## Background
Parks and museums want an animatronic giant ant for their insect displays. It stands in one place and moves to a recorded sound show, close to visitors who will touch it. The venues already have a show cabinet that switches 24 V channels on and off. It cannot vary speed or read positions.

## Goals
- The body is at least 1.6 m long from face to tail and looks like an ant from every side, with no support under the belly and no drive in sight.
- The surface gives under a hand.
- The head tilts at least 20° to each side, looks 12° left and right, and nods 8° up and down.
- Each jaw swings at least 20°. The antenna tips travel 300 mm and the tail tip 200 mm.
- Movements run at 8 to 35 strokes a minute, for 30 s shows with 60 s of rest.

## Constraints
- Volume is 20 a year, at a works cost of no more than $20,000 each, tooling included.
- With everything at the end of its travel, it stays within 3.3 m long, 2.5 m wide and 2.3 m high.
- Mass is at most 100 kg. Two people must be able to move it over a level floor without lifting gear.
- The cabinet offers six channels from one 24 V, 42 A supply, through a twelve-pole cable rated 13 A per pole. The figure draws at most 310 W while running.
- It must survive a 150 N pull by hand on any part within reach, a 400 N lean down on the rear body, and an 800 N step on the middle of a foot.
- It is used indoors and outdoors. Rain falling up to 25° from plumb must not reach the drives.
- No opening into the drives may admit a 12 mm finger.

**Design reasoning**

**1. What visitors do to it sets the steel**

Three loads govern.
- A 400 N lean at the tail tip, 1.03 m behind the waist, is 412 N·m.
- A 150 N pull on the lip, 0.38 m ahead of the neck, is 57 N·m. The head and antennae, budgeted at 11 kg and centred about 0.19 m ahead, add 20 N·m.
- An 800 N step on a 450 mm foot acts 225 mm from the ankle.

**2. Six legs carry the body, and a castored frame carries the legs**

A central post would be the simplest support, but it would show under the belly. So six bent pipes, 26.9 x 2.6 mm, run from a 40 mm square spine to a 2,100 x 1,640 mm rectangle of 40 x 40 x 2 tube. Four castors let two people roll it, and the rear two have brakes.

Each pipe slides into a 35 x 3.5 mm S355 stub before welding, which takes up bending error. Toe rods leave the stubs:
- Long feet have a 22 mm rod: 800 × 207 mm = 166 N·m, over 1,045 mm³, gives 159 MPa.
- Short feet have a 16 mm rod: 800 × 150 mm = 120 N·m, over 402 mm³, gives 298 MPa.

Both are S355, so neither takes a set.

**3. On/off channels call for cranks**

Servos need position feedback, which the cabinet cannot read. Air cylinders would be strong enough: the nod needs 20 N·m / 0.115 m = 174 N, and a 25 mm bore at 6 bar gives 295 N. But they need a compressor and an air line at every venue.

So each axis is a rocker, worked by a crank that turns all the way round. The crank's throw fixes the stroke, and worm gears hold the pose when power drops. Six motors fill the six channels, since one motor works both jaws and another both antennae.

| Axis | Stroke | Load | Rated torque at the rocker, mid stroke |
|---|---|---|---|
| Roll | ±26° | 20 × sin 15° = 5 N·m or more, head turned | 10 × 50/22 = 23 N·m |
| Turn | ±15° | 20 × sin 26° = 9 N·m, head rolled | 10 × 66/17 = 39 N·m |
| Nod | ±10° | 20 N·m | 10 × 115/20 = 58 N·m |
| Jaws | 25° each | under 1 N·m each (estimate) | 1.8 × 66/14 / 2 = 4 N·m each |
| Antennae | ±12° | 1 kg: 10 N × 0.4 m = 4 N·m each | 5 × 60/12.5 / 2 = 12 N·m each |
| Abdomen | ±8° | 59 N·m before balancing | 20 × 200/28 = 143 N·m |

**4. Three head axes cross at one point**

Roll, turn and nod meet in the neck's centre. The skin there can then be a 72 mm radius ball in a cup with a constant 3 mm gap. The roll shaft runs in two 6204 bearings, 70 mm apart between their middles. The pull on the lip loads the front one with about 1.6 kN, well inside its static rating of 6.55 kN.

The housing stands on an 8 mm S355 post that passes through both walls of the spine. The post sees about 103 N·m. Near its top it is about 32 mm across, so 1,365 mm³ take 75 MPa. A sideways pull on the lip is harder on it: 71 N·m of twist gives about 120 MPa of shear, of 205 at yield.

The turn motor rides on the yoke and the nod motor on the head's keel, so the thorax holds only the roll motor. The roll and turn links have spherical bearings, which accept welding error.

**5. The abdomen must give way before its gear does**

With a rigid link, the 412 N·m lean would put 412 / 0.2 = 2,060 N on the 28 mm crank. That is 58 N·m, and the lift motor's peak is 40.

The link is therefore a gas traction spring that stays shut up to 400 N. A balance spring takes about 22 of the 59 N·m, so the link normally carries under 200 N and never opens in the show. Leant on, it draws out until a 16 mm pin through the beam lands on the waist fork, 9° below mid stroke. The crank then sees at most about 14 N·m.

The 40 x 25 x 2 beam then carries 400 × 0.85 m = 340 N·m at the pin's holes. With a section modulus of about 1,800 mm³ there, that is 190 MPa of its 235.

**6. A soft skin, divided by what a mould costs**

A 3 mm glass-fibre abdomen of about 1.5 m² would weigh 8 kg and feel hard. Foam under silicone gives under a hand, and steel hoops hold its shape.

The stride makes all six legs different, so their skins are twelve different halves. Twelve moulds that each make 20 pieces a year would weigh on the cost aim, so these halves are carved from slabs on a router. The leg's surface has no hollow tighter than the cutter. Feet come in only two shapes and repeat, so casting suits them. Head, thorax and abdomen halves are deep and richly shaped, and are cast too.

Thin neoprene folds close neck, waist and antenna roots. Their slack takes the swing without stretching.

**7. Warm motors, wet weather and fingers**

Air enters through 9 mm slots under breast and chin, rises through the throat and leaves by six louvres at the back of the head. The louvre floors fall 13° outward and their roofs overhang. I estimate a 15 K rise in the head at the show's duty.

**8. One cable, hidden in a leg**

The loom enters a twelve-pin socket at the left rear corner. It runs through the rail, the left rear leg and the spine to a board in the thorax. The board gives each motor a resettable fuse and a keyed plug. Head leads have a slack loop past the neck. Starting current is 38 A over five return cores, or 7.6 A each of the 13 allowed.

**Making, at 20 a year**
- Frame: sawn tube, bent pipe and rod, welded and painted. No moulds or special dies.
- Levers, forks, yoke and keel: laser-cut plate. Paired pivot holes are reamed in line after welding.
- Shafts, pins and hubs: turned. Bearing seats are bored after welding.
- Skins: routed leg halves, other foam parts cast with their skin.
- Folds: moulded neoprene.
- Bought: gear motors, castors, bearings, bronze bushes, rod ends, gas spring, connectors.

**Assembly**
1. Weld the base, spine and legs, then bolt on the castors.
2. Fit the roll shaft, roll drive, yoke and turn drive.
3. Build the head frame with its three motors on the bench and pin it into the yoke.
4. Pin in the abdomen, then fit its motor, gas spring and balance spring.
5. Fit the board and loom, and run the bare mechanism.
6. Glue on the skins, bolt in the antennae, and glue on the folds at mid stroke.
7. Brush silicone over legs and seams.

For service, a seam is slit, then glued and brushed over. That is slow, but the closed skin guards every drive.

**Check against the brief**

The model doesn't yet have three changes that this list asks for before release: it still lacks the sprung antenna roots, relief for the roll gear and any thickening for a sitter.
- Body length: met, about 1.84 m (at least 1.6).
- Ant-like, no belly support, drives hidden: met.
- Soft surface: met, foam with thin rubber at the joints.
- Strokes: met. Head 26°, 15° and 10° each way (20°, 12° and 8° asked); jaws 25° (20°); antenna tips about 380 mm (300); tail tip about 290 mm (200).
- Rate: met, 10 to 30 a minute, within 8 to 35.
- Show duty: to be tested for heat.
- Envelope in motion: met, about 2.95 x 2.26 x 2.1 m, within 3.3 x 2.5 x 2.3.
- Mass: budget 78 kg, to be weighed.
- Moving by two people: to be tested.
- Supply: not shown yet. Running current is 12.8 A by calculation, or 307 of 310 W, with almost no margin; it has to be measured, and a slower lift gear fitted if it is over. Starting current is 38 of 42 A, even with all six motors starting together.
- 150 N pull: missed. The antenna's tube holds if quenched and tempered: 150 × 0.48 m over 165 mm³ gives 436 MPa of about 900. But I estimate that 90 N at an antenna's elbow brings the roll gear to its peak. That drive has no clutch. So before release each antenna needs a sprung root that bends toward the hand well below 90 N yet carries the antenna's own 4 N·m; its spring, its room under the fold and the pull left on the neck post have to be worked out. The jaws' own gear holds. There 150 N asks 3.8 N·m of the gear, and about 4.3 at the worst crank angle, because the jaw links run aslant. A gear with a 3.6 N·m peak would fail, so the jaw motor has a steel worm and a bronze wheel, with a peak of 5 N·m in a case that fits above the chin. But with the head nodded down, a jaw's steel ends 0.30 m from the roll axis: 150 × 0.30 + 5 = 50 N·m, and the roll gear's peak gives 45. So the roll link must be sprung both ways, or that gear given a higher peak.
- 400 N lean: met in the beam. The rest of the path is to be tested: I estimate 230 and 273 MPa of 355 in hoops and ties, and about 200 of 235 at the spine's 20 mm cable hole, and the rear leg pipes are bent hard too. Nobody may sit on it, but someone will, so before release the whole path, from hoops and ties through beam and spine to the rear legs, has to be worked out for a sitter's 800 N and thickened where it would give way, which costs mass.
- 800 N step at mid foot: met in the toe rods; the rail's 2 mm wall under the stubs is still to be worked out. At the end of a short rod it would give 478 MPa and bend it. A step on the left front foot puts about 1,000 N, or 102 kg, on one castor. That would overload a 60 kg castor by 70%, so all four are rated 125 kg and have 30 mm wide polyurethane wheels, which still grip when braked. They are to be tested at standstill.
- Rain at 25°: to be tested. Driving rain at 45° from behind can still enter in some poses.
- Fingers: slots are 9 mm; the jaw gaps are to be probed.
- Cost: not costed; parts, hours and moulds have to be priced against the $20,000. Routed leg skins, shared foot moulds, laser-cut plate and stock tube serve it.

design.py (build123d, millimetres) builds the pieces and their assembly, and ends with product, the parts list, where each made piece names the folder of its shop programs. Its other words: bodies: what moves as one, the first standing still; joins: how the copies of a body hold; joints: a tree, each at 0 in the pose drawn; loops: pins that close a linkage; rolls: how it runs on the floor; springs: their two ends; cables: drawn only; order: each copy with the way it comes from, and how far; show: about six seconds of the product at work; along: threaded on before the wire is fixed; slings: cloth or cord fast to two bodies; yearly: how many are made in a year; spec: the ratings, loads, sizes and flows of such a product; drives: what moves each axis. Part 1 of 4:

FILE: design.py
import functools
import math

from build123d import *


# ================================================================ Stance
# The ant faces -x; its left side is -y.
LEFT, RIGHT = SIDES = (-1, 1)
LEAD = 0.5  # lead-in on bores and shaft ends

BASE_LENGTH, BASE_WIDTH, RAIL, RAIL_WALL, TUBE_CORNER = 2100, 1640, 40, 2, 4
CASTOR_HEIGHT, CASTOR_HOLES, CASTOR_WHEEL, CASTOR_TRAIL, CASTOR_PEDAL = 100, (61.5, 51.5), 75, 30, (-45, 0, -19.75)
PAD, PAD_T = (100, 90), 10
RAIL_X, RAIL_Y = (BASE_LENGTH - RAIL) / 2, (BASE_WIDTH - RAIL) / 2
RAIL_TOP = CASTOR_HEIGHT + PAD_T + RAIL
RAIL_MID = RAIL_TOP - RAIL / 2
SOCKET_Y, SOCKET_BODY, SOCKET_FLANGE, SOCKET_HOLES, SOCKET_T, SOCKET_PLATE = -790, 22, 30, 23, 2.5, 32  # the loom's socket in the rear rail
LOOM, LEAD_D, LOOM_HOLE = 9, 4.5, 14  # loom, motor leads, and their way into the left rear leg

WAIST, SPINE_SLOPE = (140, 0, 890), 21  # the abdomen's pivot; the spine rises from it toward the head
NECK, NECK_SLOPE = (-594, 0, 82), 13  # from the waist, along and above the spine: where the roll, turn and nod axes cross
HEAD_ROLL = 25

BODY = Pos(WAIST) * Rot(0, SPINE_SLOPE, 0)  # thorax and abdomen are drawn in this frame
NECK_IN_BODY = Pos(NECK) * Rot(0, NECK_SLOPE - SPINE_SLOPE, 0)
ROLL = BODY * NECK_IN_BODY  # x runs back along the roll shaft
CLEVIS = YOKE = ROLL * Rot(HEAD_ROLL, 0, 0)
HEAD = YOKE * Rot(0, -NECK_SLOPE, 0)  # the head is drawn level in this frame

# Legs: hip along the spine and out from it, coxa drop, tibia as a share of the shank, thigh depth.
HIPS = {"front": (-465, 108, 36, 0.56, 72), "middle": (-375, 106, 62, 0.56, 92), "rear": (-235, 100, 75, 0.64, 82)}
COXA, ANKLE_UP = 155, 58
# The legs are welded in a stride. Knee, place on the rail, foot (kind, heading, rise).
LEGS = {
    "left front": ((-700, -465, 1098), (-RAIL_X, -560), ("long", 204, 10)),
    "right front": ((-583, 462, 1066), (-823, RAIL_Y), ("long", 128, -7)),
    "left middle": ((-166, -626, 1266), (-254, -RAIL_Y), ("short", 274, -7)),
    "right middle": ((-10, 488, 1276), (106, RAIL_Y), ("short", 82, 8)),
    "left rear": ((370, -490, 1261), (932, -RAIL_Y), ("short", 324, 6)),
    "right rear": ((390, 477, 1212), (RAIL_X, 650), ("short", 0, 12)),
}

# ================================================================ Skin
# The skin is foam under brushed silicone, in halves whose glued seams are brushed over. The legs are carved from slabs.
# The other halves are cast with their skin; the slack skin at the joints is moulded as thin folds of soft neoprene, which glue holds
SEAT = 0.1  # glue line between foam and steel
# Under their folds, neck and waist are ball and cup
NECK_BALL, NECK_HOLLOW, NECK_LIP, THROAT, WAIST_BALL, JOINT_GAP = 72, 62, 5, 38, 62, 3
# The folds are glued on by a lap at each end, with each joint at mid stroke; their ripples are the slack for its swing.
FOLD, FOLD_LAP = 1, 12  # wall, and the least width of a lap
WAIST_FOLD = [(-77, 45, 0), (-67, 65, 3), (-60, 54, 3), (-53, 65, 3), (-46, 54, 3), (-39, 65, 3), (-32, 56, 3), (-26, 63, 3), (0, 50, 0)]  # its corners: along the joint, radius, rounding
WAIST_LAPS, PETIOLE = (-86, -7), 52  # where its laps end on thorax and abdomen; the thorax's radius under the first
# The neck's fold is a rolling sleeve, round about the roll shaft: it runs back from a flange on the head, turns under, and runs forward to a lap on the ball
NECK_SKIN, NECK_SEAT, NECK_RIM, NECK_LAP = 1, 6, 90, 12  # its wall; the head's flat seat, behind the neck's centre, and its radius; width of flange and lap
NECK_ROLL, NECK_CUFF = (32, 8), 10  # degrees behind the ball's middle at which it turns, and its radius there; degrees at which it ends
ANTENNA_FOLD = [(-4, 38, 30), (16, 35, 27), (36, 31, 23), (51, 24, 20), (60, 19, 18)]  # its boot, up to the first ripple: along the core, half length and half width
ANTENNA_RIPPLES = 4, 9, (27, 2.5), (15, 1.5)  # number and pitch; radius and rounding of their outer and inner corners
ANTENNA_FLANGE = 45  # the radius of its lap on the head

# Rows: x along the body, half width, underside, top, widest line, fullness above and below it (2 is an ellipse).
HEAD_ROWS = [
    (-380, 30, -26, 2, -18, 2, 2), (-372, 62, -42, 20, -22, 2.2, 2), (-350, 96, -62, 50, -26, 2.2, 2.4), (-322, 118, -80, 80, -26, 2.2, 2.8),
    (-288, 127, -94, 112, -20, 2.2, 2.8), (-240, 142, -102, 146, 4, 2.3, 2.6), (-170, 161, -105, 167, 32, 2.2, 2.2), (-100, 166, -104, 170, 36, 2.2, 2.2),
    (-50, 158, -98, 157, 26, 2.2, 2.2), (-15, 136, -91, 131, 12, 2.2, 2.2), (8, 108, -87, 102, 4, 2.1, 2.1), (18, 92, -84, 88, 2, 2, 2),
]
HEAD_WALL, HEAD_HOLLOW = 16, (-346, -20)
# Swellings: centre, the way they lie, half length and radius.
EYE = ((-100, 122, 99), (1, 0.06, 0.05), (62, 44))
EYE_RING = ((-100, 100, 81), (1, 0.08, 0.06), (88, 62))
FRONS = ((-288, 26, 84), (1, 0.06, 0.85), (92, 28))
CHEEK = ((-250, 112, 8), (1, 0.28, 0.2), (78, 38))
LIP = ((-354, 0, 10), (0, 1, 0), (100, 26))
PALP = ((-370, 20, -32), (0.45, 0.1, -1), (30, 15))
# Carved ridges: their radius, and how far they stand out.
RIDGE, RIDGE_HIGH = 6, 3.5
EYE_RIDGES, EYE_FACES = [(32, 21), (68, 48)], (0, 1, 0.85)  # half length and width of two rings; the way the eye looks
JAW_RIDGE = [(-350, 72, 34), (-330, 100, 22), (-312, 116, -4), (-298, 122, -34), (-284, 112, -64), (-272, 84, -86)]  # round the mandible's root

THORAX_ROWS = [
    (-572, 44, 38, 128, 83, 2, 2), (-556, 46, 38, 148, 82, 2, 2), (-540, 51, 36, 164, 78, 2.2, 1.9), (-525, 69, 29, 174, 64, 2.4, 1.7),
    (-510, 107, -12, 180, 40, 2.5, 1.8), (-495, 126, -50, 183, 16, 2.6, 2), (-470, 131, -64, 184, 0, 2.7, 2.1), (-440, 129, -70, 176, 0, 2.7, 2.2),
    (-422, 123, -70, 166, 0, 2.7, 2.2), (-398, 129, -75, 169, 0, 2.7, 2.2), (-350, 124, -76, 156, 0, 2.6, 2.2), (-305, 109, -70, 132, 0, 2.4, 2.2),
    (-280, 110, -73, 130, 0, 2.4, 2.2), (-230, 99, -72, 108, 0, 2.3, 2.2), (-180, 76, -64, 78, 0, 2.2, 2.1), (-145, 55, -50, 55, 0, 2.2, 2.2),
    (-110, 60, -55, 65, 0, 2.1, 2.2), (-75, 54, -51, 53, 0, 2.1, 2.1), (-44, 54, -53, 53, 0, 2, 2),
]
THORAX_WALL, THORAX_HOLLOW = 15, (-534, -170)
SHIELD = ((-482, 78, 100), (0.2, -0.32, 1), (70, 50))
FLANK = ((-350, 87, 70), (1, -0.16, -0.22), (66, 38))
SHIELD_RIDGE = [(-452, 30, 178), (-440, 70, 160), (-431, 102, 124), (-432, 120, 82), (-452, 127, 44), (-486, 125, 30)]  # behind the shield

# Rows: x, underside, top, half width.
ABDOMEN_ROWS = [
    (-57, -24, 24, 24), (-45, -42, 42, 42), (-28, -55, 56, 55), (0, -66, 88, 74), (50, -88, 155, 116), (125, -120, 215, 168), (240, -154, 263, 218),
    (360, -186, 290, 250), (490, -210, 292, 262), (630, -211, 268, 250), (770, -187, 218, 210), (885, -162, 145, 158), (970, -143, 58, 102), (1015, -128, -22, 52), (1032, -104, -72, 16),
]
ABDOMEN_HOLLOW = [(-34, -26, 26, 32), (-16, -38, 42, 42), (12, -44, 74, 56), (50, -52, 122, 84)], [(800, -124, 168, 146), (880, -116, 108, 112), (940, -106, 48, 76), (975, -92, -18, 34)]  # before and behind the cage
# The plates' rear edges: where each crosses the back, and how far round from the top it meets the side seam.
ABDOMEN_PLATES = [(50, 140), (215, 134), (420, 123), (645, 115), (870, 113)]
GROOVE, GROOVE_DEEP, DRAIN = 8, 6, (950, 8)  # the drain lies at the lowest point

HEAD_DRAIN, THORAX_DRAIN = -120, -180
# The motors' heat rises through slots too narrow for a finger: in under breast and chin, up the throat, and out at the back of the head
VENT, VENT_PITCH, VENT_DRAFT = 9, 18, 1
BREAST_VENTS, CHIN_VENTS = (-325, 64, 4), (-186, 48, 6)  # where along the body, their length and number
NAPE_VENTS = [(-20, 0, 107), (-30, 0, 128), (-20, 54, 97), (-22, 54, 118)]  # the louvres' throats, in the middle and to each side
LOUVRE, LOUVRE_RUN = 44, (-24, 48)  # their length; how far they are cut in and out from the throat

KNEE_BALL, HIP_BALL, TROCHANTER_BALL, ANKLE_BALL = 36, 44, 39, 34
HIP_DOME, JOINT_WAIST, CROTCH, CROTCH_RUN = (10, 50), 30, 16, 55  # where the coxa's dome begins, and its height; inside a joint: half depth, rounding, and how far it blends out
LEG_STEP, HIP_TIP = 10, 1.5  # between a leg's sections; cut off the dome
HIP_ROOM, STUB_ROOM, TOE_ROOM = (0, 45, 22), 19, 2.5  # for the pipe's bend (from, to, radius), round the stub, and beside the toe rod
FEET, CLAW = {"long": 450, "short": 335}, 95

ANTENNA_SPLAY, ANTENNA_BEND, ELBOW_BEND = 60, 120, 160
ANTENNA_KNEE, ANTENNA_ELBOW = (0, 158), (345, 252)  # out and up from the foot of its socket
ANTENNA_MOUND, ANTENNA_ROOM, ANTENNA_SLOT = 43, 30, (-22, 26, 28)  # the slot under the fold: from, to, width; it clears the socket's whole swing
SCAPE_ROWS, CLUB = [(59, 15.5), (200, 15.5), (300, 18), (360, 19.5)], 21.5  # along the core, radius; the swelling before the beads
FIRST_BEAD, BEADS, BEAD_PITCH, BEAD, BEAD_WAIST, BEAD_TAPER = 100, 12, 50, 20.5, 16.5, 0.25

# Rows: along the jaw, inner edge, outer edge, half thickness.
MANDIBLE_ROWS = [(-30, -12, 12, 12), (-20, -27, 27, 26), (0, -35, 39, 35), (40, -20, 76, 37), (80, 6, 104, 35), (125, 22, 114, 33), (165, 16, 99, 29), (198, 2, 70, 23), (220, -7, 38, 16), (231, -4, 14, 7)]
MANDIBLE_SWEEP, MANDIBLE_TWIST, MANDIBLE_SHIFT = 33, 33, 14  # its lie on the core
TEETH, TOOTH = (92, 120, 148, 176), (27, 14)  # along the inner edge; half length and radius
# The mandible's root is a knuckle about its pivot, which turns in a cup of the head and shuts the steel in
KNUCKLE, KNUCKLE_SPAN, KNUCKLE_EDGE, ROOT_BALL = 30, (-55, 29), 15, 29
KNUCKLE_ROOM = (16, 19, -19)  # for lever and shelf: ahead of the pivot, beside it and under it
JAW_CUP, JAW_CUP_R, JAW_WALL, JAW_STROKE = (-342, 84, -38), 42, (14, 22), 25  # room for the blade; the wall inboard of it, from the pivot

# ================================================================ Steel
# Under its weight and a hand's 150 N it stays below 0.6 of yield. A 400 N lean on the abdomen, or a step on a foot's middle, leaves no set.
# The feelers' spring rods and the foam tips of claws and jaws bend aside.
PIPE, PIPE_WALL, PIPE_BEND = 26.9, 2.6, 40  # leg cores
STUB, STUB_WALL, STUB_LENGTH, TOE = 35, 3.5, 90, {"long": 22, "short": 16}  # 800 N on a long foot's middle gives its rod 160 MPa
SPINE, SPINE_WALL, SPINE_ENDS, LOOM_EXIT = 40, 2.5, (-490, -45), 20
POST_FOOT, POST_SLOT, WELD_LEG = 44, 8.2, 4  # the neck post passes through the spine's top and bottom walls
CAGE_ROD, CAGE_BEND = 6, 12  # the hoops of head and thorax
HOOP_ROD, TIE = 8, {"front": 8, "middle": 12, "rear": 12}  # the abdomen's cage: a 400 N lean gives hoops and stringers 230 MPa
THORAX_HOOPS = {"front": (-372, 114), "rear": (-278, 88)}  # x, radius
LINK_PLATE, THIN_PLATE, PLATE, FORK_PLATE, YOKE_PLATE, LEVER_PLATE = 3, 4, 5, 6, 8, 10

BEARING_BORE, BEARING_OUTER, BEARING_WIDTH, SHIM = 20, 47, 14, 1  # 6204, and its DIN 988 shim
JOURNAL, BEARING_SEAT, HOUSING, HOUSING_BORE = 20.01, 47.02, 55, 42  # k5 and H7 seats; outside and shoulder of the neck's housing
SLEEVE = (28, 20.5)  # between the inner rings; it goes in on the shaft

# Neck, in the frame of the roll shaft. The shaft ends in a clevis; the yoke turns in that, and the head nods in the yoke.
NECK_HOUSING, NECK_POST = (52, 136), (76, 112)  # from, to
CLEVIS_BACK, CLEVIS_WIDE, CLEVIS_LAP, COLLAR, SPIGOT = 34, 32, 4, 26, 12
YOKE_BACK, YOKE_GAP, YOKE_HIGH, YOKE_EYE, EAR, EAR_WIDE, EAR_Z = 19, 66, 44, 18, 12, 28, 30
TURN_MOTOR, TURN_SKEW, TURN_THROW, TURN_LINK, TURN_ARM, TURN_ARM_ANGLE, TURN_BUSH, TURN_FLANGE = (-60, -73), 11, 17, 60, 66, 12, 16, 3
ROLL_END, ROLL_END_D, ROLL_PIN, ROLL_HUB = 149, 19.98, 5, 16
ROLL_MOTOR, ROLL_THROW, ROLL_LINK, ROLL_ARM = (158, 45, -50), 22, 50, 50
NOD_PIN, NOD_HUB, NOD_HUB_LENGTH, NOD_BUSH = 16, 32, 59.6, 22
PIN_HEAD, PIN_END, PIN_PLAY = 3, 3.5, 0.6  # both hinge pins: the head's height, the end with the groove in it, and room for the welded fork's error
PIN_RIM, PIN_KEEPER = 9, 4.5  # from the pin's side: its head's rim, and the M4 screw that keeps it from turning
RUNNING, END_PLAY, CLIP_GROOVE, CLIP_END = 0.03, 0.3, 1.1, 2.5  # journals in bronze: under the bush's bore, and longer than bush and shim; their DIN 471 groove

# Head, in its own frame.
KEEL_Y, KEEL = 20, 8
KEEL_NOSE = [(-297, 68, 20), (-346, 8, 4), (-356, 8, 4), (-356, 26, 6), (-300, 94, 20), (-262, 113, 20)]  # corners of the arm that carries forehead and snout
LEAD_TAB, LEAD_PITCH, NECK_TIE, LEAD_SIDE = (-68, -24, 40), 4.6, 124, 50  # where the leads are tied in the head, and on the neck housing, left of its top
LEAD_LOOP, LEAD_LOOP_Z = 16, 78  # their slack loop in the head: radius, and the height of its centre
NOD_ARM, NOD_THROW, HEAD_LINK = 115, 20, 85
HEAD_HOOPS, HEAD_HOOP_R, HEAD_HOOP_FLAT, HEAD_HOOP_Z = (-82, -149), 118, 56, 33
ANTENNA_PIVOT, ANTENNA_Y, ANTENNA_ARM, ANTENNA_THROW, ANTENNA_POST = (-251, 84), 66, 60, 12.5, 20
ANTENNA_EYE, ANTENNA_HUB, ANTENNA_SEAT = 19, 28, 20  # the rocker
ANTENNA_BUSH, ANTENNA_CLIP = (15, 21, 25), 14.3  # bore, outside and length; the floor of the circlip's groove
SOCKET_D, SOCKET_LENGTH, SOCKET_BORE, SOCKET_DEEP = 22, 58, 12.2, 50
SOCKET_BOLT, SOCKET_SCREW, BOLT_HOLE = 38, 50, 5.2  # along the socket: its M5 cross bolt and its set screw; the bolt's hole
SCAPE_TUBE, SCAPE_WALL, SCAPE_END, WHIP, WHIP_SPAN = 12, 3.5, 145, 4.9, (105, 660)
JAW_PIVOT, JAW_ARM, JAW_THROW, JAW_LINK, JAW_MOTOR = (-312, 80), 66, 14, 60, -253
SHELF, SHELF_Z, SHELF_BACK, SHELF_EYE = 5, -43, -168, 12
JAW_EYE, JAW_HUB, JAW_BUSH, JAW_CLIP, JAW_COLLAR = 15, 22, (12, 16, 20), 11.5, 16
JAW_NOSE, JAW_NOSE_WIDE, JAW_NOSE_ANGLE, JAW_CROSSING, JAW_DROOP, JAW_ROD, JAW_CORE = 28, 16, 127, 23, 40, 8, (-8, 120)

# Abdomen, from the waist.
BEAM, BEAM_HIGH, BEAM_WALL, BEAM_TOP, BEAM_START, BEAM_END = 25, 40, 2, 12.5, 10, 735
WAIST_PIN, WAIST_HUB, WAIST_HUB_LENGTH, WAIST_BUSH = 20, 55, 33.6, 26
FORK_ROOT, FORK_EYE = -105, 24
# The lift's link is a gas traction spring, shut by 400 N; the abdomen hangs on it with 200. Leant on, it draws out until the stop pin lands on the forks' horns,
# just past the stroke, and the crank never takes more than 14 N m
LIFT_MOTOR, LIFT_PIN, LIFT_THROW, LIFT_BOSS, HANGER = (180, 100), (238, -106), 28, 16, (48, 16)  # the hanger's width on the beam, and its eye
GAS_SPRING, GAS_TUBE, GAS_ROD, GAS_STUD, GAS_STROKE = 142, 22, (8, 14), 10, 65  # shut, between its shoulders; the rod's diameter and what shows of it
STOP_PIN, STOP_X, STOP_DROP, HORN_END = 16, 180, 9, 10  # degrees below mid stroke
SPRING_TOP, SPRING_FOOT, SPRING_Y, SPRING_POST, SPRING_GROOVE, SPRING_POST_END = (120, 92), 365, 50, 12, (8, 4), 57
SPRING_WIRE, SPRING_OUTER, SPRING_COILS, SPRING_FREE = 3, 24, 46, 174
CAGE_Z, CAGE_WIDEST, CAGE_R, CAGE_ARC, CAGE_HOOPS, CAGE_SPAN = 40, 478, 210, 790, (130, 390, 566, 720), (115, 735)

BOARD, BOARD_T, BOARD_HOLES, BOARD_X, BOARD_LIFT = (58, 128), 1.6, (48, 118), -326, 5
BOARD_PLUGS = {motor: (-21, 18 * k - 45) for k, motor in enumerate(("turn", "jaw", "nod", "antenna", "roll", "lift"))}

# Gear motors: shaft, the small one's flat from the axis or the others' cross hole, and the gap from the mounting face to the crank.
SMALL_SHAFT, MID_SHAFT, BIG_SHAFT = (8, 3, 7), (10, 4, 11), (12, 5, 13)
MID_HOLES, MID_BOX, MID_BOSS = [(x, y) for x in (16, -50) for y in (-21, 21)], (-58, 24, 58, 40), 18
SMALL_HOLES, SMALL_BOSS = [(x, y) for x in (13, -35) for y in (-15, 15)], 13
BIG_HOLES, BIG_BOSS = [(50 * math.cos(math.radians(a)), 50 * math.sin(math.radians(a))) for a in (30, 150, 270)], 22
CRANK_WALL, CRANK_PIN, SHAFT_PLAY, SET_SCREW, SET_SCREW_LENGTH = 7, 24, 0.02, 5, 6
ROD_END, ROD_END_BALL, ROD_END_SPACER = 36, 12, (12, 8.2, 4)  # M8 rod end: shank, ball; its spacer
LINK_BALL, LINK_RING, LINK_SEAT = (8, 13, 8), (16, 5), 15.97  # GE 8 spherical plain bearing: bore, sphere, width; its outer ring; the seat
LINK_BUSH, LINK_WASHER, LINK_SHOULDER = (6, 10, 4), (12, 6.4, 1.6), 10  # two bushes and a washer leave 0.4 of the jaw links' shoulder screws
JAW_SPACER = (10, 6.1, LINK_BUSH[2] + LINK_WASHER[2])


# ================================================================ Curves and bodies
def smooth(rows, count):
    """Rows at even steps, on curves that pass through the given ones and never overshoot them."""
    steps = [math.hypot(b[0] - a[0], max(abs(v - u) for u, v in zip(a[1:], b[1:]))) for a, b in zip(rows, rows[1:])]
    rates = [[(v - u) / h for u, v in zip(a, b)] for a, b, h in zip(rows, rows[1:], steps)]
    slopes = [rates[0], *([2 * p * q / (p + q) if p * q > 0 else 0 for p, q in zip(a, b)] for a, b in zip(rates, rates[1:])), rates[-1]]
    out = []
    for i in range(count):
        s, k = i * sum(steps) / (count - 1), 0
        while k < len(steps) - 1 and s > steps[k]:
            s, k = s - steps[k], k + 1
        t, h = s / steps[k], steps[k]
        out.append([(1 + 2 * t) * (1 - t) ** 2 * a + t * (1 - t) ** 2 * h * p + t * t * (3 - 2 * t) * b + t * t * (t - 1) * h * q
                    for a, b, p, q in zip(rows[k], rows[k + 1], slopes[k], slopes[k + 1])])
    return out


def row_at(rows, x):
    """The row that lies at x."""
    fine = smooth(rows, 200)
    a, b = next((pair for pair in zip(fine, fine[1:]) if pair[1][0] >= x), fine[-2:])
    return [u + (v - u) * (x - a[0]) / (b[0] - a[0]) for u, v in zip(a, b)]


def hollow_rows(rows, wall, span, count=12):
    """Rows of the room that a wall leaves inside head or thorax."""
    out = []
    for k in range(count):
        x = span[0] + (span[1] - span[0]) * k / (count - 1)
        row, before, after = (row_at(rows, x + step) for step in (0, -12, 12))
        half, z0, z1 = (row[i] + way * wall * min(2, math.hypot(1, (after[i] - before[i]) / 24)) for i, way in ((1, -1), (2, 1), (3, -1)))
        out.append((x, half, z0, z1, max(row[4], z0 + 12), *row[5:]))
    return out


def section(x, half, z0, z1, mid, above=2, below=2, y=0):
    """The outline across X at x."""
    points = []
    for k in range(16):
        across, up = math.sin(k * math.pi / 8), -math.cos(k * math.pi / 8)
        n, high = (above, z1 - mid) if up > 0 else (below, mid - z0)
        reach = (abs(across) ** n + abs(up) ** n) ** (-1 / n)
        points.append((x, y + half * across * reach, mid + high * up * reach))
    return Wire([Edge.make_spline(points, periodic=True, parameters=list(range(17)))])


def trunk(rows, count):
    """A smooth body through rows of head or thorax."""
    return Solid.make_loft([section(*row) for row in smooth(rows, count)])


def blade(rows, count):
    """A smooth body of oval section, through rows of x, one edge, the other edge and half the thickness."""
    return Solid.make_loft([section(x, (y1 - y0) / 2, -half, half, 0, y=(y0 + y1) / 2) for x, y0, y1, half in smooth(rows, count)])


def spindle(*runs):
    """A body of revolution about X; each run of (x, radius) points is one smooth curve, and runs meet in a crease."""
    with BuildPart() as body:
        with BuildSketch(Plane.XZ):
            with BuildLine():
                for run in runs:
                    Spline(run)
                Polyline(runs[-1][-1], (runs[-1][-1][0], 0), (runs[0][0][0], 0), runs[0][0])
            make_face()
        revolve(axis=Axis.X)
    return body.part.solid().rotate(Axis.X, 50)


def sided(point, side):
    return (point[0], side * point[1], point[2])


def lobe(centre, way, size, side=RIGHT):
    """An egg-shaped swelling."""
    length, radius = size
    egg = spindle([(length * math.cos(math.radians(a)), radius * math.sin(math.radians(a))) for a in range(172, 0, -41)])
    x = Vector(sided(way, side))
    return Plane(sided(centre, side), x_dir=x, z_dir=x.cross(Vector(0, 0, 1) if way[0] == 0 else Vector(0, 1, 0))).location * egg


def ball(centre, radius):
    return Pos(centre) * Rot(20, 15, 0) * Solid.make_sphere(radius)


def bar(a, b, radius):
    """A cylinder from a to b."""
    a, b = Vector(a), Vector(b)
    return Solid.make_cylinder(radius, (b - a).length, Plane(a, z_dir=b - a))


def capsule(a, b, radius):
    """A cylinder from a to b in the XY plane, with a half ball on each end."""
    with BuildPart() as body:
        with BuildSketch():
            SlotCenterPoint(((b - a).length / 2, 0), (0, 0), 2 * radius)
            split(bisect_by=Plane.XZ)
        revolve(axis=Axis.X)
    return heading(a, b) * Rot(50, 0, 0) * body.part


def block(low, high):
    return Pos(low) * Solid.make_box(*(Vector(high) - Vector(low)))


def bends(points, radii, closed=False):
    """The lines and arcs, in order, of a path through points with its corners rounded."""
    points, count = [Vector(p) for p in points], len(points)
    radii = radii if isinstance(radii, (list, tuple)) else [radii] * count
    corners = []
    for k, (p, r) in enumerate(zip(points, radii)):
        if not r or (not closed and k in (0, count - 1)):
            corners.append((p, None, p))
            continue
        u, v = (points[k - 1] - p).normalized(), (points[(k + 1) % count] - p).normalized()
        half = math.radians(u.get_angle(v)) / 2
        corners.append((p + u * (r / math.tan(half)), p + (u + v).normalized() * (r / math.sin(half) - r), p + v * (r / math.tan(half))))
    edges = []
    for k, (start, middle, end) in enumerate(corners):
        if middle is not None:
            edges.append(Edge.make_three_point_arc(start, middle, end))
        following = corners[(k + 1) % count][0]
        if (closed or k < count - 1) and (following - end).length > 1e-4:
            edges.append(Edge.make_line(end, following))
    return edges


def outline(*corners):
    """A flat face through corners (x, y, radius)."""
    face = Face(Wire(bends([c[:2] for c in corners], [c[2] for c in corners], closed=True)))
    return face if face.normal_at().Z > 0 else -face


def web(a, ra, b, rb):
    """A flat arm: two round ends and the tangents between them."""
    a, b = Vector(a), Vector(b)
    way = (b - a).normalized()
    angle = math.degrees(math.acos((ra - rb) / (b - a).length))
    up, down = way.rotate(Axis.Z, angle), way.rotate(Axis.Z, -angle)
    return Face(Wire([Edge.make_line(a + down * ra, b + down * rb), Edge.make_three_point_arc(b + down * rb, b + way * rb, b + up * rb),
                      Edge.make_line(b + up * rb, a + up * ra), Edge.make_three_point_arc(a + up * ra, a - way * ra, a + down * ra)]))


def along(edges, d, wall=0):
    """Rod or tube that follows a path."""
    start = Plane(edges[0] @ 0, x_dir=(edges[0] % 0).cross(Vector(0, 0, 1)), z_dir=edges[0] % 0)
    bore = [Wire.make_circle(d / 2 - wall, start)] if wall else []
    return Solid.sweep(Face(Wire.make_circle(d / 2, start), bore), Wire(edges))


def ridge(body, inside, spots):
    """A round bead on a body, where the rays from a point inside it through the spots come out; it fades at its ends."""
    points = []
    for k, spot in enumerate(spots):
        ray = Axis(inside, Vector(spot) - Vector(inside))
        at, normal = max(body.find_intersection_points(ray), key=lambda hit: hit[0].dot(ray.direction))
        points.append(at - normal * (RIDGE - RIDGE_HIGH if 0 < k < len(spots) - 1 else RIDGE + 2))
    return along([Edge.make_spline(points)], 2 * RIDGE)


def heading(a, b):
    """The frame at a whose X points to b, both in the XY plane."""
    return Pos(a) * Rot(0, 0, math.degrees(math.atan2(b.Y - a.Y, b.X - a.X)))


def upright(frame, y):
    """The place of a plate that stands along a frame: its sketch is the frame's x and z, and it grows from y to the left."""
    return frame * Pos(0, y, 0) * Rot(90, 0, 0)


def point(frame, *at):
    return (frame * Pos(*at)).position


def way(frame, *direction):
    return point(frame, *direction) - frame.position


# ================================================================ Legs and linkages
class Leg:
    """The lie of one leg. Its joints are given in its own plane: origin at the hip, X outward, Y up."""

    def __init__(self, name):
        side, pair = name.split()
        knee, (x, y), (self.foot, foot_heading, foot_rise) = LEGS[name]
        self.x, out, drop, self.tibia, self.thigh = HIPS[pair]
        self.side = LEFT if side == "left" else RIGHT
        hip, knee, self.stand = point(BODY, self.x, self.side * out, 0), Vector(knee), Vector(x, y, RAIL_TOP)
        normal = (self.stand - hip).cross(knee - hip).normalized()
        self.plane = Plane(hip, x_dir=Vector(0, 0, 1).cross(normal), z_dir=normal)
        self.place, local = self.plane.location, self.plane.to_local_coords
        self.shank = (knee - self.stand).normalized()
        ankle = self.stand + self.shank * ANKLE_UP
        self.root, self.hip, self.knee, self.ankle, self.sole = local(point(BODY, self.x, self.side * SPINE / 2, 0)), Vector(), local(knee), local(ankle), local(self.stand)
        self.trochanter = Vector(COXA, 0).rotate(Axis.Z, -drop)
        self.foot_place = Pos(ankle) * Rot(0, 0, foot_heading) * Rot(0, -foot_rise, 0) * Rot(90, 0, 0)
        self.toe = way(self.foot_place, 1, 0, 0)

        # the stub's mitre lies flat on the rail, and the pipe rests against one side of its bore
        self.lean = Vector(0, 0, 1).get_angle(self.shank)
        self.stub_place = Plane(self.stand, x_dir=self.shank.cross(Vector(0, 0, 1)).cross(self.shank), z_dir=self.shank).location * Pos(0, (STUB - 2 * STUB_WALL - PIPE - SEAT) / 2, 0)
        # the toe rod's mitre meets the stub's side
        self.slant = self.toe.get_angle(self.shank) - 90
        outward = self.shank.cross(self.toe).cross(self.shank).normalized()
        reach = (STUB / 2 + (self.stub_place.position - self.stand).dot(outward)) / math.cos(math.radians(self.slant))
        self.toe_place = Plane(ankle + self.toe * reach, x_dir=self.toe.cross(self.shank).cross(self.toe), z_dir=self.toe).location

    def path(self):
        """The core's centre line, from the spine to just under the toe rod."""
        end = self.ankle + (self.sole - self.ankle).normalized() * 18
        return bends([self.root, self.hip, self.trochanter, self.knee, end], PIPE_BEND)


def meet(a, ra, b, rb, hand):
    """The point in the XY plane that lies ra from a and rb from b; hand 1 is to the left of the line from a to b."""
    gap = (b - a).length
    return a + (b - a).normalized().rotate(Axis.Z, hand * math.degrees(math.acos((gap * gap + ra * ra - rb * rb) / (2 * gap * ra)))) * ra


class Linkage:
    """A crank that turns all round, its link, and the rocker that it swings. face is the motor's mounting face, with the shaft along Z."""

    def __init__(self, face, shaft, throw, link, pivot, pin, hand):
        self.face, self.throw, self.length = face, throw, link
        pivot, pin = (Vector(*tuple(point(face.inverse(), p))[:2]) for p in (pivot, pin))
        crank_pin = meet(Vector(), throw, pin, link, hand)
        self.crank = face * Pos(0, 0, shaft[2]) * heading(Vector(), crank_pin)
        self.shaft = face * heading(Vector(), crank_pin) * Rot(0, 0, 90)
        self.cross = self.crank * Pos(0, 0, LEVER_PLATE / 2) * Rot(-90, 0, 0)  # on the shaft's axis, Z along the cross pin or set screw
        self.link = face * Pos(0, 0, shaft[2] + LEVER_PLATE) * heading(crank_pin, pin)  # on the crank's outer face, X toward the rocker
        self.far = self.link * Pos(link, 0, 0)
        self.axis = way(face, 0, 0, 1)
        side = math.copysign(1, (-pivot).cross(pin - pivot).Z)
        ends = [meet(pivot, (pin - pivot).length, Vector(), link + end * throw, side) - pivot for end in (-1, 1)]
        self.swing = sorted(math.degrees(math.atan2((pin - pivot).cross(e).Z, (pin - pivot).dot(e))) for e in ends)


ROLL_ROCKER = CLEVIS * Plane((NECK_HOUSING[1] + SHIM, 0, 0), x_dir=(0, 1, 0), z_dir=(1, 0, 0)).location
ROLL_FACE = ROLL * Plane(ROLL_MOTOR, x_dir=(0, 1, 0), z_dir=(-1, 0, 0)).location
ROLL_DRIVE = Linkage(ROLL_FACE, MID_SHAFT, ROLL_THROW, ROLL_LINK, ROLL.position, point(ROLL_ROCKER, ROLL_ARM, 0, 0), 1)

# The turn motor rides on the yoke, inside the head, and pushes against the clevis.
TURN_PIN = Vector(-TURN_ARM, 0).rotate(Axis.Z, TURN_ARM_ANGLE)
TURN_MOTOR_ON = Pos(TURN_MOTOR) * Rot(0, 0, TURN_SKEW)
TURN_FACE = YOKE * Pos(0, 0, -YOKE_HIGH / 2) * TURN_MOTOR_ON * Rot(180, 0, 0)
TURN_DRIVE = Linkage(TURN_FACE, MID_SHAFT, TURN_THROW, TURN_LINK, YOKE.position, point(CLEVIS, *TURN_PIN), 1)

NOD_MOTOR = (-NOD_ARM, HEAD_LINK)
NOD_FACE = HEAD * Plane((NOD_MOTOR[0], KEEL_Y, NOD_MOTOR[1]), x_dir=(0, 0, 1), z_dir=(0, 1, 0)).location
NOD_DRIVE = Linkage(NOD_FACE, MID_SHAFT, NOD_THROW, HEAD_LINK, HEAD.position, point(HEAD, -NOD_ARM, 0, 0), -1)

# One motor with two shaft ends; its cranks are opposed, so that the antennae wave in turn.
ANTENNA_MOTOR = (ANTENNA_PIVOT[0] + ANTENNA_ARM, ANTENNA_PIVOT[1] - math.sqrt(HEAD_LINK**2 - ANTENNA_THROW**2))
ANTENNA_FACE = {side: HEAD * Plane((ANTENNA_MOTOR[0], side * KEEL_Y, ANTENNA_MOTOR[1]), x_dir=(0, 0, -1), z_dir=(0, side, 0)).location for side in SIDES}
ANTENNA_AXLE = {side: HEAD * Pos(ANTENNA_PIVOT[0], side * ANTENNA_Y, ANTENNA_PIVOT[1]) for side in SIDES}
ANTENNA_DRIVE = {side: Linkage(ANTENNA_FACE[side], MID_SHAFT, ANTENNA_THROW, HEAD_LINK, ANTENNA_AXLE[side].position, point(ANTENNA_AXLE[side], ANTENNA_ARM, 0, 0), 1) for side in SIDES}
ANTENNA = {side: ANTENNA_AXLE[side] * Pos(0, 0, ANTENNA_SEAT) * Rot(0, 0, 180 - side * ANTENNA_SPLAY) * Rot(90, 0, 0) for side in SIDES}  # X outward, Y up

# One crank pin works both jaws; it stands forward, where they are open.
SHELF_TOP = SHELF_Z + SHELF
JAW_FACE = HEAD * Pos(JAW_MOTOR, 0, SHELF_Z) * Rot(0, 0, 180)
JAW_PIN = meet(Vector(JAW_PIVOT), JAW_ARM, Vector(JAW_MOTOR - JAW_THROW, 0), JAW_LINK, -1)
JAW = {side: HEAD * Pos(0, 0, SHELF_Z + SMALL_SHAFT[2] + LEVER_PLATE / 2) * heading(Vector(JAW_PIVOT[0], side * JAW_PIVOT[1]), Vector(JAW_PIN.X, side * JAW_PIN.Y)) for side in SIDES}
JAW_DRIVE = {side: Linkage(JAW_FACE, SMALL_SHAFT, JAW_THROW, JAW_LINK, JAW[side].position, point(JAW[side], JAW_ARM, 0, 0), side) for side in SIDES}
JAW_CORE_ON = {side: Rot(0, 0, -side * JAW_NOSE_ANGLE) * Pos(JAW_CROSSING, 0, 0) * Rot(0, JAW_DROOP, 0) for side in SIDES}
MANDIBLE_ON = {side: JAW_CORE_ON[side] * Rot(-side * MANDIBLE_TWIST, 0, 0) for side in SIDES}

LIFT_LINK = GAS_SPRING + 2 * ROD_END
LIFT_FACE = upright(BODY, -SPINE / 2) * Pos(LIFT_MOTOR)
LIFT_DRIVE = Linkage(LIFT_FACE, BIG_SHAFT, LIFT_THROW, LIFT_LINK, BODY.position, point(BODY, LIFT_PIN[0], 0, LIFT_PIN[1]), 1)
LIFT_BOSS_END = SPINE / 2 + BIG_SHAFT[2] + LEVER_PLATE
SPRING_HOOKS = (Vector(SPRING_TOP[0], SPRING_Y, SPRING_TOP[1]), Vector(SPRING_FOOT, SPRING_Y, 0))
SPRING_LENGTH = (SPRING_HOOKS[1] - SPRING_HOOKS[0]).length - SPRING_POST


def cage_radius(x):
    """The abdomen's hoops lie on one arc."""
    return CAGE_R - CAGE_ARC + math.sqrt(CAGE_ARC**2 - (x - CAGE_WIDEST) ** 2)


# ================================================================ Base and legs
def square_tube(size, wall, high=None):
    high = high or size
    with BuildSketch() as tube:
        RectangleRounded(size, high, TUBE_CORNER)
        RectangleRounded(size - 2 * wall, high - 2 * wall, TUBE_CORNER - wall, mode=Mode.SUBTRACT)
    return tube.sketch


def make_rail(length):
    """Along X, mitred at both ends, the long side at -Y."""
    with BuildPart() as rail:
        extrude(Plane.YZ * square_tube(RAIL, RAIL_WALL), amount=length / 2, both=True)
        for end in (-1, 1):
            split(bisect_by=Plane((end * (length - RAIL) / 2, 0, 0), z_dir=(-end, -1, 0)))
    return rail.part


def make_right_rail():
    return make_rail(BASE_LENGTH)


def make_front_rail():
    return make_rail(BASE_WIDTH)


def make_left_rail():
    with BuildPart() as rail:
        add(make_rail(BASE_LENGTH))
        with Locations((LEGS["left rear"][1][0], 0, RAIL / 2)):
            Hole(LOOM_HOLE / 2, 2 * RAIL_WALL)  # under the left rear leg, for the loom
        with Locations(Pos(LEGS["left rear"][1][0], 0, -RAIL / 2) * Rot(180, 0, 0)):
            Hole(LOOM_EXIT / 2, 2 * RAIL_WALL)  # lets in the grommet and the draw wire, and drains the base
    return rail.part


def make_rear_rail():
    with BuildPart() as rail:
        add(make_rail(BASE_WIDTH))
        with Locations(Location((SOCKET_Y, -RAIL / 2, 0), (90, 0, 0))):
            Hole(SOCKET_BODY / 2 + 0.25, 2 * RAIL_WALL)
    return rail.part


def make_socket_plate():
    with BuildPart() as plate:
        with BuildSketch():
            RectangleRounded(SOCKET_PLATE, SOCKET_PLATE, 3)
            Circle(SOCKET_BODY / 2 + 0.25, mode=Mode.SUBTRACT)
            with GridLocations(SOCKET_HOLES, SOCKET_HOLES, 2, 2):
                Circle(3 / 2, mode=Mode.SUBTRACT)  # M3, for the socket's flange
        extrude(amount=THIN_PLATE)
    return plate.part


def make_castor_pad():
    with BuildPart() as pad:
        with BuildSketch():
            RectangleRounded(*PAD, 6)
            with GridLocations(*CASTOR_HOLES, 2, 2):
                Circle(8 / 2, mode=Mode.SUBTRACT)  # M8, to the plate of a 75 mm castor
        extrude(amount=PAD_T)
    return pad.part


def make_leg_core(name):
    with BuildPart() as core:
        add(along(Leg(name).path(), PIPE, PIPE_WALL))
    return core.part


def mitred(d, wall, length, angle):
    """Rod or tube along Z, its foot sawn at an angle."""
    with BuildPart() as piece:
        with BuildSketch(Plane.XY.offset(length)):
            Circle(d / 2)
            if wall:
                Circle(d / 2 - wall, mode=Mode.SUBTRACT)
        extrude(amount=-length - d)
        split(bisect_by=Plane.XY.rotated((0, angle, 0)))
    return piece.part


def make_stub(name):
    """Stands across the rail's whole top and carries the toe rod; the leg's pipe slides in it to take up the bender's error before both are welded."""
    return mitred(STUB, STUB_WALL, STUB_LENGTH, Leg(name).lean)


def make_toe_rod(name):
    """Runs out to the claw."""
    leg = Leg(name)
    return mitred(TOE[leg.foot], 0, FEET[leg.foot] - CLAW, leg.slant)


# ================================================================ Spine
def bore(at, d, top, both=False):
    """A reamed hole along Z, with a lead-in on the top face or on both."""
    with Locations(*[Pos(*at, top), Pos(at) * Rot(180, 0, 0)][:1 + both]):
        CounterSinkHole(d / 2, d / 2 + LEAD, counter_sink_angle=90)


def holes(d, *places):
    """Plain holes, or tapped ones at their major diameter."""
    with Locations(*places):
        Hole(d / 2)


def make_spine():
    with BuildPart() as spine:
        extrude(Plane.YZ.offset(SPINE_ENDS[0]) * square_tube(SPINE, SPINE_WALL), amount=SPINE_ENDS[1] - SPINE_ENDS[0])
        holes(LOOM_HOLE, *[Location((hip[0], 0, 0), (90, 0, 0)) for hip in HIPS.values()])  # vent the legs, and pass the loom
        with Locations((HIPS["rear"][0], 0, SPINE / 2)):
            Hole(LOOM_EXIT / 2, 2 * SPINE_WALL)
        with BuildSketch():  # for the neck post
            with Locations((SPINE_ENDS[0], 0)):
                SlotCenterToCenter(2 * POST_FOOT, POST_SLOT)
        extrude(amount=SPINE, both=True, mode=Mode.SUBTRACT)
    return spine.part


def make_neck_post():
    """Welded into the spine's top and bottom walls, which take the head's moment edgewise."""
    front, back = (point(NECK_IN_BODY, x, 0, -HOUSING / 2) for x in NECK_POST)
    x0, x1, top, bottom = SPINE_ENDS[0], SPINE_ENDS[0] + POST_FOOT, SPINE / 2 + WELD_LEG, -SPINE / 2 - WELD_LEG
    with BuildPart() as post:
        extrude(outline((x0, top, 6), (x0, bottom, 1), (x1, bottom, 1), (x1, top, 6), (back.X, back.Z, 0), (front.X, front.Z, 0)), amount=YOKE_PLATE)
    return post.part


def make_neck_housing():
    """A seat for a 6204 in each end."""
    length = NECK_HOUSING[1] - NECK_HOUSING[0]
    with BuildPart() as housing:
        with BuildSketch():
            Circle(HOUSING / 2)
            Circle(HOUSING_BORE / 2, mode=Mode.SUBTRACT)
        extrude(amount=length)
        chamfer(housing.edges().filter_by(GeomType.CIRCLE).sort_by(SortBy.RADIUS)[-2:], LEAD)
        with Locations(Pos(0, 0, length), Rot(180, 0, 0)):
            CounterSinkHole(BEARING_SEAT / 2, BEARING_SEAT / 2 + LEAD, BEARING_WIDTH, 90)
    return housing.part


def make_roll_motor_plate():
    """Drawn on the motor's face; it sits astride the spine's top and right side."""
    x0, x1, wide, _ = MID_BOX
    spine_side = SPINE / 2 - ROLL_MOTOR[1]
    slope = math.radians(SPINE_SLOPE - NECK_SLOPE)
    spine_top = (point(BODY.inverse() * ROLL_FACE, 0, 0, PLATE).Z - SPINE / 2) / math.cos(slope)
    with BuildPart() as plate:
        extrude(outline((x0 - 4, -wide / 2, 6), (x1, -wide / 2, 6), (x1, wide / 2 + 4, 10), (spine_side + 16, spine_top + 26, 4), (spine_side, spine_top + 26, 0),
                        (spine_side, spine_top, 0), (x0 - 4, spine_top, 0)), amount=PLATE)
        holes(MID_BOSS + 0.4, (0, 0))
        holes(5, *MID_HOLES)  # M5
    return plate.part


def make_board_tray():
    with BuildPart() as tray:
        with BuildSketch():
            RectangleRounded(BOARD[0] + 2, BOARD[1] + 2, 5)
            with GridLocations(*BOARD_HOLES, 2, 2):
                Circle(3 / 2, mode=Mode.SUBTRACT)  # M3
        extrude(amount=THIN_PLATE)
    return tray.part


def thorax_hoop_path(which):
    """An arch whose straight foot lies across the spine, where its ends meet."""
    r = THORAX_HOOPS[which][1]
    return bends([(0, 0), (r, 0), (r, CAGE_BEND + r), (-r, CAGE_BEND + r), (-r, 0), (-0.2, 0)], [0, CAGE_BEND, r, r, CAGE_BEND, 0])


def make_thorax_hoop(which):
    with BuildPart() as hoop:
        add(along(thorax_hoop_path(which), CAGE_ROD))
    return hoop.part


WAIST_KEEPER, NOD_KEEPER = ((d / 2 + PIN_KEEPER, 0) for d in (WAIST_PIN, NOD_PIN))


def horn():
    """The lower arm of a waist cheek; the stop pin lands on its straight upper edge."""
    edge = -STOP_DROP - math.degrees(math.asin((FORK_EYE + STOP_PIN / 2) / STOP_X))
    return web((0, 0), FORK_EYE, Vector(STOP_X + HORN_END, FORK_EYE - HORN_END).rotate(Axis.Z, edge), HORN_END)


def make_left_fork():
    """One cheek of the waist; its tail carries the abdomen's motor."""
    ears = [(LIFT_MOTOR[0] + x, LIFT_MOTOR[1] + y) for x, y in BIG_HOLES]
    with BuildPart() as fork:
        with BuildSketch():
            add(web((FORK_ROOT + 15, 0), 15, (0, 0), FORK_EYE))
            add(web((0, 0), FORK_EYE, LIFT_MOTOR, FORK_EYE))
            add(horn())
            for ear in ears:
                add(web(LIFT_MOTOR, FORK_EYE + 2, ear, 11))
        extrude(amount=FORK_PLATE)
        bore((0, 0), WAIST_PIN, FORK_PLATE)
        holes(4, WAIST_KEEPER)  # M4
        holes(BIG_BOSS + 0.4, LIFT_MOTOR)
        holes(6.6, *ears)
    return fork.part


def make_right_fork():
    """The other cheek; its tail carries the balance spring."""
    with BuildPart() as fork:
        with BuildSketch():
            add(web((FORK_ROOT + 15, 0), 15, (0, 0), FORK_EYE))
            add(web((0, 0), FORK_EYE, SPRING_TOP, 14))
            add(horn())
        extrude(amount=FORK_PLATE)
        bore((0, 0), WAIST_PIN, FORK_PLATE)
        holes(SPRING_POST + 0.2, SPRING_TOP)
    return fork.part


def round_bar(d, length):
    """Turned bar along Z from 0, both ends broken."""
    with BuildPart() as piece:
        Cylinder(d / 2, length, align=(Align.CENTER, Align.CENTER, Align.MIN))
        chamfer(piece.edges().filter_by(GeomType.CIRCLE), LEAD)
    return piece.part


def make_hub(d, length, bush):
    """Turned bar, bored for bronze bushes once it is welded in."""
    with BuildPart() as hub:
        add(round_bar(d, length))
        bore((0, 0), bush, length, both=True)
    return hub.part


def make_waist_hub():
    return make_hub(WAIST_HUB, WAIST_HUB_LENGTH, WAIST_BUSH)


def groove(floor, start, width):
    """A groove in a turned bar."""
    with Locations((0, 0, start + width / 2)):
        add(Solid.make_cylinder(HOUSING, width, Plane.XY.offset(-width / 2)) - Solid.make_cylinder(floor / 2, width, Plane.XY.offset(-width / 2)), mode=Mode.SUBTRACT)


def make_spring_post(foot):
    """From y = foot to the right, with a groove for the spring's hook."""
    with BuildPart() as post:
        add(round_bar(SPRING_POST, SPRING_POST_END - foot))
        groove(SPRING_GROOVE[0], SPRING_Y - foot - SPRING_GROOVE[1] / 2, SPRING_GROOVE[1])
    return post.part


def make_fork_spring_post():
    return make_spring_post(SPINE / 2)


def make_beam_spring_post():
    return make_spring_post(-BEAM / 2)


def make_hinge_pin(d, grip, floor, slot, keeper):
    """Flanged pin with a DIN 471 groove; the head's underside is at z = 0."""
    with BuildPart() as pin:
        Cylinder(d / 2, grip + PIN_END, align=(Align.CENTER, Align.CENTER, Align.MIN))
        Cylinder(round(d) / 2 + PIN_RIM, PIN_HEAD, align=(Align.CENTER, Align.CENTER, Align.MAX))
        chamfer(pin.edges().group_by(Axis.Z)[0] + pin.edges().group_by(Axis.Z)[-1], LEAD)
        groove(floor, grip, slot)
        holes(4.5, keeper)
    return pin.part


FORK_PIN = (WAIST_PIN - RUNNING, SPINE + 2 * FORK_PLATE + PIN_PLAY, 19, 1.3, WAIST_KEEPER)
NECK_PIN = (NOD_PIN - RUNNING, YOKE_GAP + 2 * YOKE_PLATE + PIN_PLAY, 15.2, CLIP_GROOVE, NOD_KEEPER)


def make_waist_pin():
    return make_hinge_pin(*FORK_PIN)


def make_nod_pin():
    return make_hinge_pin(*NECK_PIN)


def journal_length(bush):
    return bush[2] + SHIM + END_PLAY + CLIP_GROOVE + CLIP_END


def make_journal(bush, floor):
    """From a shoulder at z = 0: it takes a bush, a shim and a circlip."""
    length = journal_length(bush)
    with BuildPart() as journal:
        Cylinder((bush[0] - RUNNING) / 2, length, align=(Align.CENTER, Align.CENTER, Align.MIN))
        chamfer(journal.edges().group_by(Axis.Z)[-1], LEAD)
        groove(floor, length - CLIP_END - CLIP_GROOVE, CLIP_GROOVE)
    return journal.part

# ================================================================ Neck clevis and yoke
# The roll shaft, from the clevis back: diameter, and where each step ends. The front bearing is pressed on at the bench; the rest is a slip fit.
ROLL_STEPS = [(SPIGOT - 0.3, LEVER_PLATE), (COLLAR, NECK_HOUSING[0] - CLEVIS_BACK), (JOURNAL, NECK_HOUSING[0] + BEARING_WIDTH - CLEVIS_BACK), (ROLL_END_D, ROLL_END - CLEVIS_BACK)]
ROLL_PIN_AT = NECK_HOUSING[1] + SHIM + LEVER_PLATE / 2 - CLEVIS_BACK
CLEVIS_GAP = (-EAR_Z - TURN_FLANGE, EAR_Z + TURN_FLANGE + PIN_PLAY)  # the yoke rests on the lower bush
TURN_BOLTS = [tuple(point(TURN_MOTOR_ON, *hole, 0))[:2] for hole in MID_HOLES]
NOD_LEVER_END = point(Rot(0, -NECK_SLOPE, 0), -NOD_ARM, 0, 0)


def make_roll_shaft():
    with BuildPart() as shaft:
        for start, (d, end) in zip([0, *(step[1] for step in ROLL_STEPS)], ROLL_STEPS):
            with Locations((0, 0, start)):
                Cylinder(d / 2, end - start, align=(Align.CENTER, Align.CENTER, Align.MIN))
        chamfer(shaft.edges().group_by(Axis.Z)[0] + shaft.edges().group_by(Axis.Z)[-1], LEAD)
        holes(ROLL_PIN, Location((0, 0, ROLL_PIN_AT), (90, 0, 0)))
    return shaft.part


def make_clevis_back():
    with BuildPart() as back:
        with BuildSketch():
            with Locations((0, sum(CLEVIS_GAP) / 2)):
                Rectangle(CLEVIS_WIDE, CLEVIS_GAP[1] - CLEVIS_GAP[0])
            Circle(SPIGOT / 2, mode=Mode.SUBTRACT)
        extrude(amount=LEVER_PLATE)
    return back.part


def tongue(root, wide):
    """From x = root to a round end about the origin."""
    half = wide / 2
    return outline((root, -half, 0), (root, half, 0), (-half, half, half), (-half, -half, half))


def make_clevis_arm(lower):
    """The lower arm runs on into the head, where the turn link pulls against it."""
    with BuildPart() as arm:
        with BuildSketch():
            add(tongue(CLEVIS_BACK + CLEVIS_LAP, CLEVIS_WIDE))
            if lower:
                add(web((0, 0), CLEVIS_WIDE / 2 + 1, TURN_PIN, 10))
        extrude(amount=LEVER_PLATE)
        bore((0, 0), TURN_BUSH, LEVER_PLATE, both=True)
        if lower:
            holes(8, TURN_PIN)  # M8
    return arm.part


def make_yoke_back():
    with BuildPart() as back:
        with BuildSketch():
            Rectangle(YOKE_GAP, YOKE_HIGH)
            with GridLocations(1, 2 * EAR_Z - EAR, 1, 2):
                Rectangle(EAR_WIDE + 0.4, EAR, mode=Mode.SUBTRACT)  # the ears lie in these notches
        extrude(amount=YOKE_PLATE)
    return back.part


def make_yoke_ear():
    with BuildPart() as ear:
        extrude(tongue(YOKE_BACK + YOKE_PLATE, EAR_WIDE), amount=EAR)
        holes(8, (0, 0))  # M8, for a shoulder screw
    return ear.part


def make_turn_motor_plate():
    """Its tail is welded under the yoke's left arm and back."""
    x0, x1, wide, _ = MID_BOX
    back, arm = YOKE_BACK + YOKE_PLATE, -YOKE_GAP / 2 - YOKE_PLATE
    corners = [(*tuple(point(TURN_MOTOR_ON, x, y * wide / 2, 0))[:2], 6) for x, y in ((x0, 1), (x0, -1), (x1, -1))]
    with BuildPart() as plate:
        extrude(outline((back, arm, 0), (back, arm + 15, 0), (-22, arm + 15, 20), *corners, (-38, arm - 10, 8), (4, arm - 10, 10)), amount=YOKE_PLATE)
        holes(MID_BOSS + 0.4, TURN_MOTOR)
        holes(5, *TURN_BOLTS)  # M5
    return plate.part


def make_yoke_arm(side):
    """The right arm runs on into the head, where the nod link pulls against it."""
    end = (NOD_LEVER_END.X, NOD_LEVER_END.Z)
    with BuildPart() as arm:
        with BuildSketch():
            back = YOKE_BACK + YOKE_PLATE
            add(outline((back, -YOKE_HIGH / 2, 0), (back, YOKE_HIGH / 2, 0), (-YOKE_EYE, YOKE_HIGH / 2, YOKE_EYE), (-YOKE_EYE, -YOKE_HIGH / 2, YOKE_EYE)))
            if side == RIGHT:
                add(web((0, 0), YOKE_EYE + 1, end, 12))
        extrude(amount=YOKE_PLATE)
        bore((0, 0), NOD_PIN, YOKE_PLATE)
        if side == RIGHT:
            holes(8, end)  # M8
        else:
            holes(4, NOD_KEEPER)  # M4
    return arm.part


def make_roll_rocker():
    with BuildPart() as rocker:
        extrude(web((0, 0), ROLL_HUB, (ROLL_ARM, 0), 10), amount=LEVER_PLATE)
        bore((0, 0), BEARING_BORE, LEVER_PLATE)
        holes(8, (ROLL_ARM, 0))  # M8
        holes(ROLL_PIN, Location((0, 0, LEVER_PLATE / 2), (90, 0, 0)))
    return rocker.part


# ================================================================ Cranks and links
CRANKS = {"roll": (MID_SHAFT, ROLL_THROW, 8), "turn": (MID_SHAFT, TURN_THROW, 8), "nod": (MID_SHAFT, NOD_THROW, 8), "antenna": (MID_SHAFT, ANTENNA_THROW, 8), "jaw": (SMALL_SHAFT, JAW_THROW, 5), "lift": (BIG_SHAFT, LIFT_THROW, 8)}
# Length, seat, end radius, width between the ends, thickness. The neck's links turn on spherical bearings, which take up the error of its welds.
FLAT_LINKS = {"roll": (ROLL_LINK, LINK_SEAT, 12, 14, PLATE), "turn": (TURN_LINK, LINK_SEAT, 12, 14, PLATE), "jaw": (JAW_LINK, LINK_BUSH[1], 8.5, 12, LINK_PLATE)}


def make_crank(which):
    """Reamed to its shaft. A spring pin through both takes the torque and keeps it on; the jaws' light crank has a set screw on the shaft's flat."""
    (shaft, pin, _), throw, thread = CRANKS[which]
    rim = shaft / 2 + CRANK_WALL
    with BuildPart() as crank:
        with BuildSketch():
            SlotCenterPoint((throw / 2, 0), (throw, 0), 2 * rim)
        extrude(amount=LEVER_PLATE)
        bore((0, 0), shaft, LEVER_PLATE, both=True)
        holes(thread, (throw, 0))  # tapped for the crank pin
        with Locations(Location((0, rim, LEVER_PLATE / 2), (-90, 0, 0))):
            if which == "jaw":
                Hole(SET_SCREW / 2, rim)  # M5
            else:
                Hole(pin / 2, 2 * rim)
    return crank.part


def make_flat_link(which):
    length, bush, end, wide, thickness = FLAT_LINKS[which]
    with BuildPart() as link:
        with BuildSketch() as face:
            Rectangle(length, wide, align=(Align.MIN, Align.CENTER))
            with Locations((0, 0), (length, 0)):
                Circle(end)
            fillet([corner for corner in face.vertices() if abs(corner.Y) > 1], wide / 2)
        extrude(amount=thickness)
        for x in (0, length):
            bore((x, 0), bush, thickness)
    return link.part


def make_sleeve(outer, inner, length):
    with BuildPart() as sleeve:
        with BuildSketch():
            Circle(outer / 2)
            Circle(inner / 2, mode=Mode.SUBTRACT)
        extrude(amount=length)
    return sleeve.part


def make_rod_end_spacer():
    return make_sleeve(*ROD_END_SPACER)


NECK_SLEEVE = (*SLEEVE, NECK_HOUSING[1] - NECK_HOUSING[0] - 2 * BEARING_WIDTH)


def make_jaw_spacer():
    return make_sleeve(*JAW_SPACER)


# ================================================================ Head frame
KEEL_BOLTS = [(NOD_MOTOR[0] + y, NOD_MOTOR[1] + x) for x, y in MID_HOLES] + [(ANTENNA_MOTOR[0] + y, ANTENNA_MOTOR[1] - x) for x, y in MID_HOLES]


def make_nod_hub():
    return make_hub(NOD_HUB, NOD_HUB_LENGTH, NOD_BUSH)


def make_keel():
    """The head's backbone: it carries two motors, the antenna post, the jaw shelf, the hoops and the forehead."""
    top, bottom = (HEAD_HOOP_Z + end * (HEAD_HOOP_R - CAGE_ROD / 2) for end in (1, -1))
    back, front = HEAD_HOOPS
    deck = NOD_MOTOR[1] + 28

    def prong(x, root, tip, way):
        return [(x + way * 12, root, 5), (x + way * 5, tip, 0), (x - way * 5, tip, 0), (x - way * 12, root, 5)]

    with BuildPart() as keel:
        with BuildSketch():
            add(outline((-5, -22, 0), *prong(back, SHELF_TOP, bottom, 1), *prong(front, SHELF_TOP, bottom, 1), (-206, SHELF_TOP, 0), (-221, -24, 4), (-221, 52, 12),
                        *KEEL_NOSE, *prong(front, deck, top, -1), *prong(back, deck, top, -1)[:3], (-64, 56, 30), (-5, 22, 0)))
            Circle(NOD_HUB / 2, mode=Mode.SUBTRACT)  # saddle on the nod hub
            add(outline((-156, -24, 8), (-62, -20, 8), (-44, 0, 8), (-74, 22, 8), (-156, 22, 8)), mode=Mode.SUBTRACT)
        extrude(amount=KEEL)
        holes(MID_BOSS + 0.4, NOD_MOTOR, ANTENNA_MOTOR)
        holes(ANTENNA_POST + 0.2, ANTENNA_PIVOT)
        holes(5, *KEEL_BOLTS)  # M5
    return keel.part


def make_lead_tab():
    """Stands out from the keel; the leads are tied on its finger, whose end is wider than the tie."""
    reach, half = KEEL_Y - LEAD_TAB[1], 1.5 * LEAD_PITCH
    with BuildPart() as tab:
        extrude(outline((16, reach, 0), (4, reach, 0), (4, half, 1), (-4, half, 1), (-4, half + 3, 1), (-10, half + 3, 2), (-10, -half - 3, 2), (-4, -half - 3, 1), (-4, -half, 1), (16, -half, 4)), amount=THIN_PLATE)
    return tab.part


def head_hoop_path():
    x, r = HEAD_HOOP_FLAT / 2 + HEAD_HOOP_R, HEAD_HOOP_R
    return bends([(0, -r), (x, -r), (x, r), (-x, r), (-x, -r), (-0.2, -r)], r)


def make_head_hoop():
    with BuildPart() as hoop:
        add(along(head_hoop_path(), CAGE_ROD))
    return hoop.part
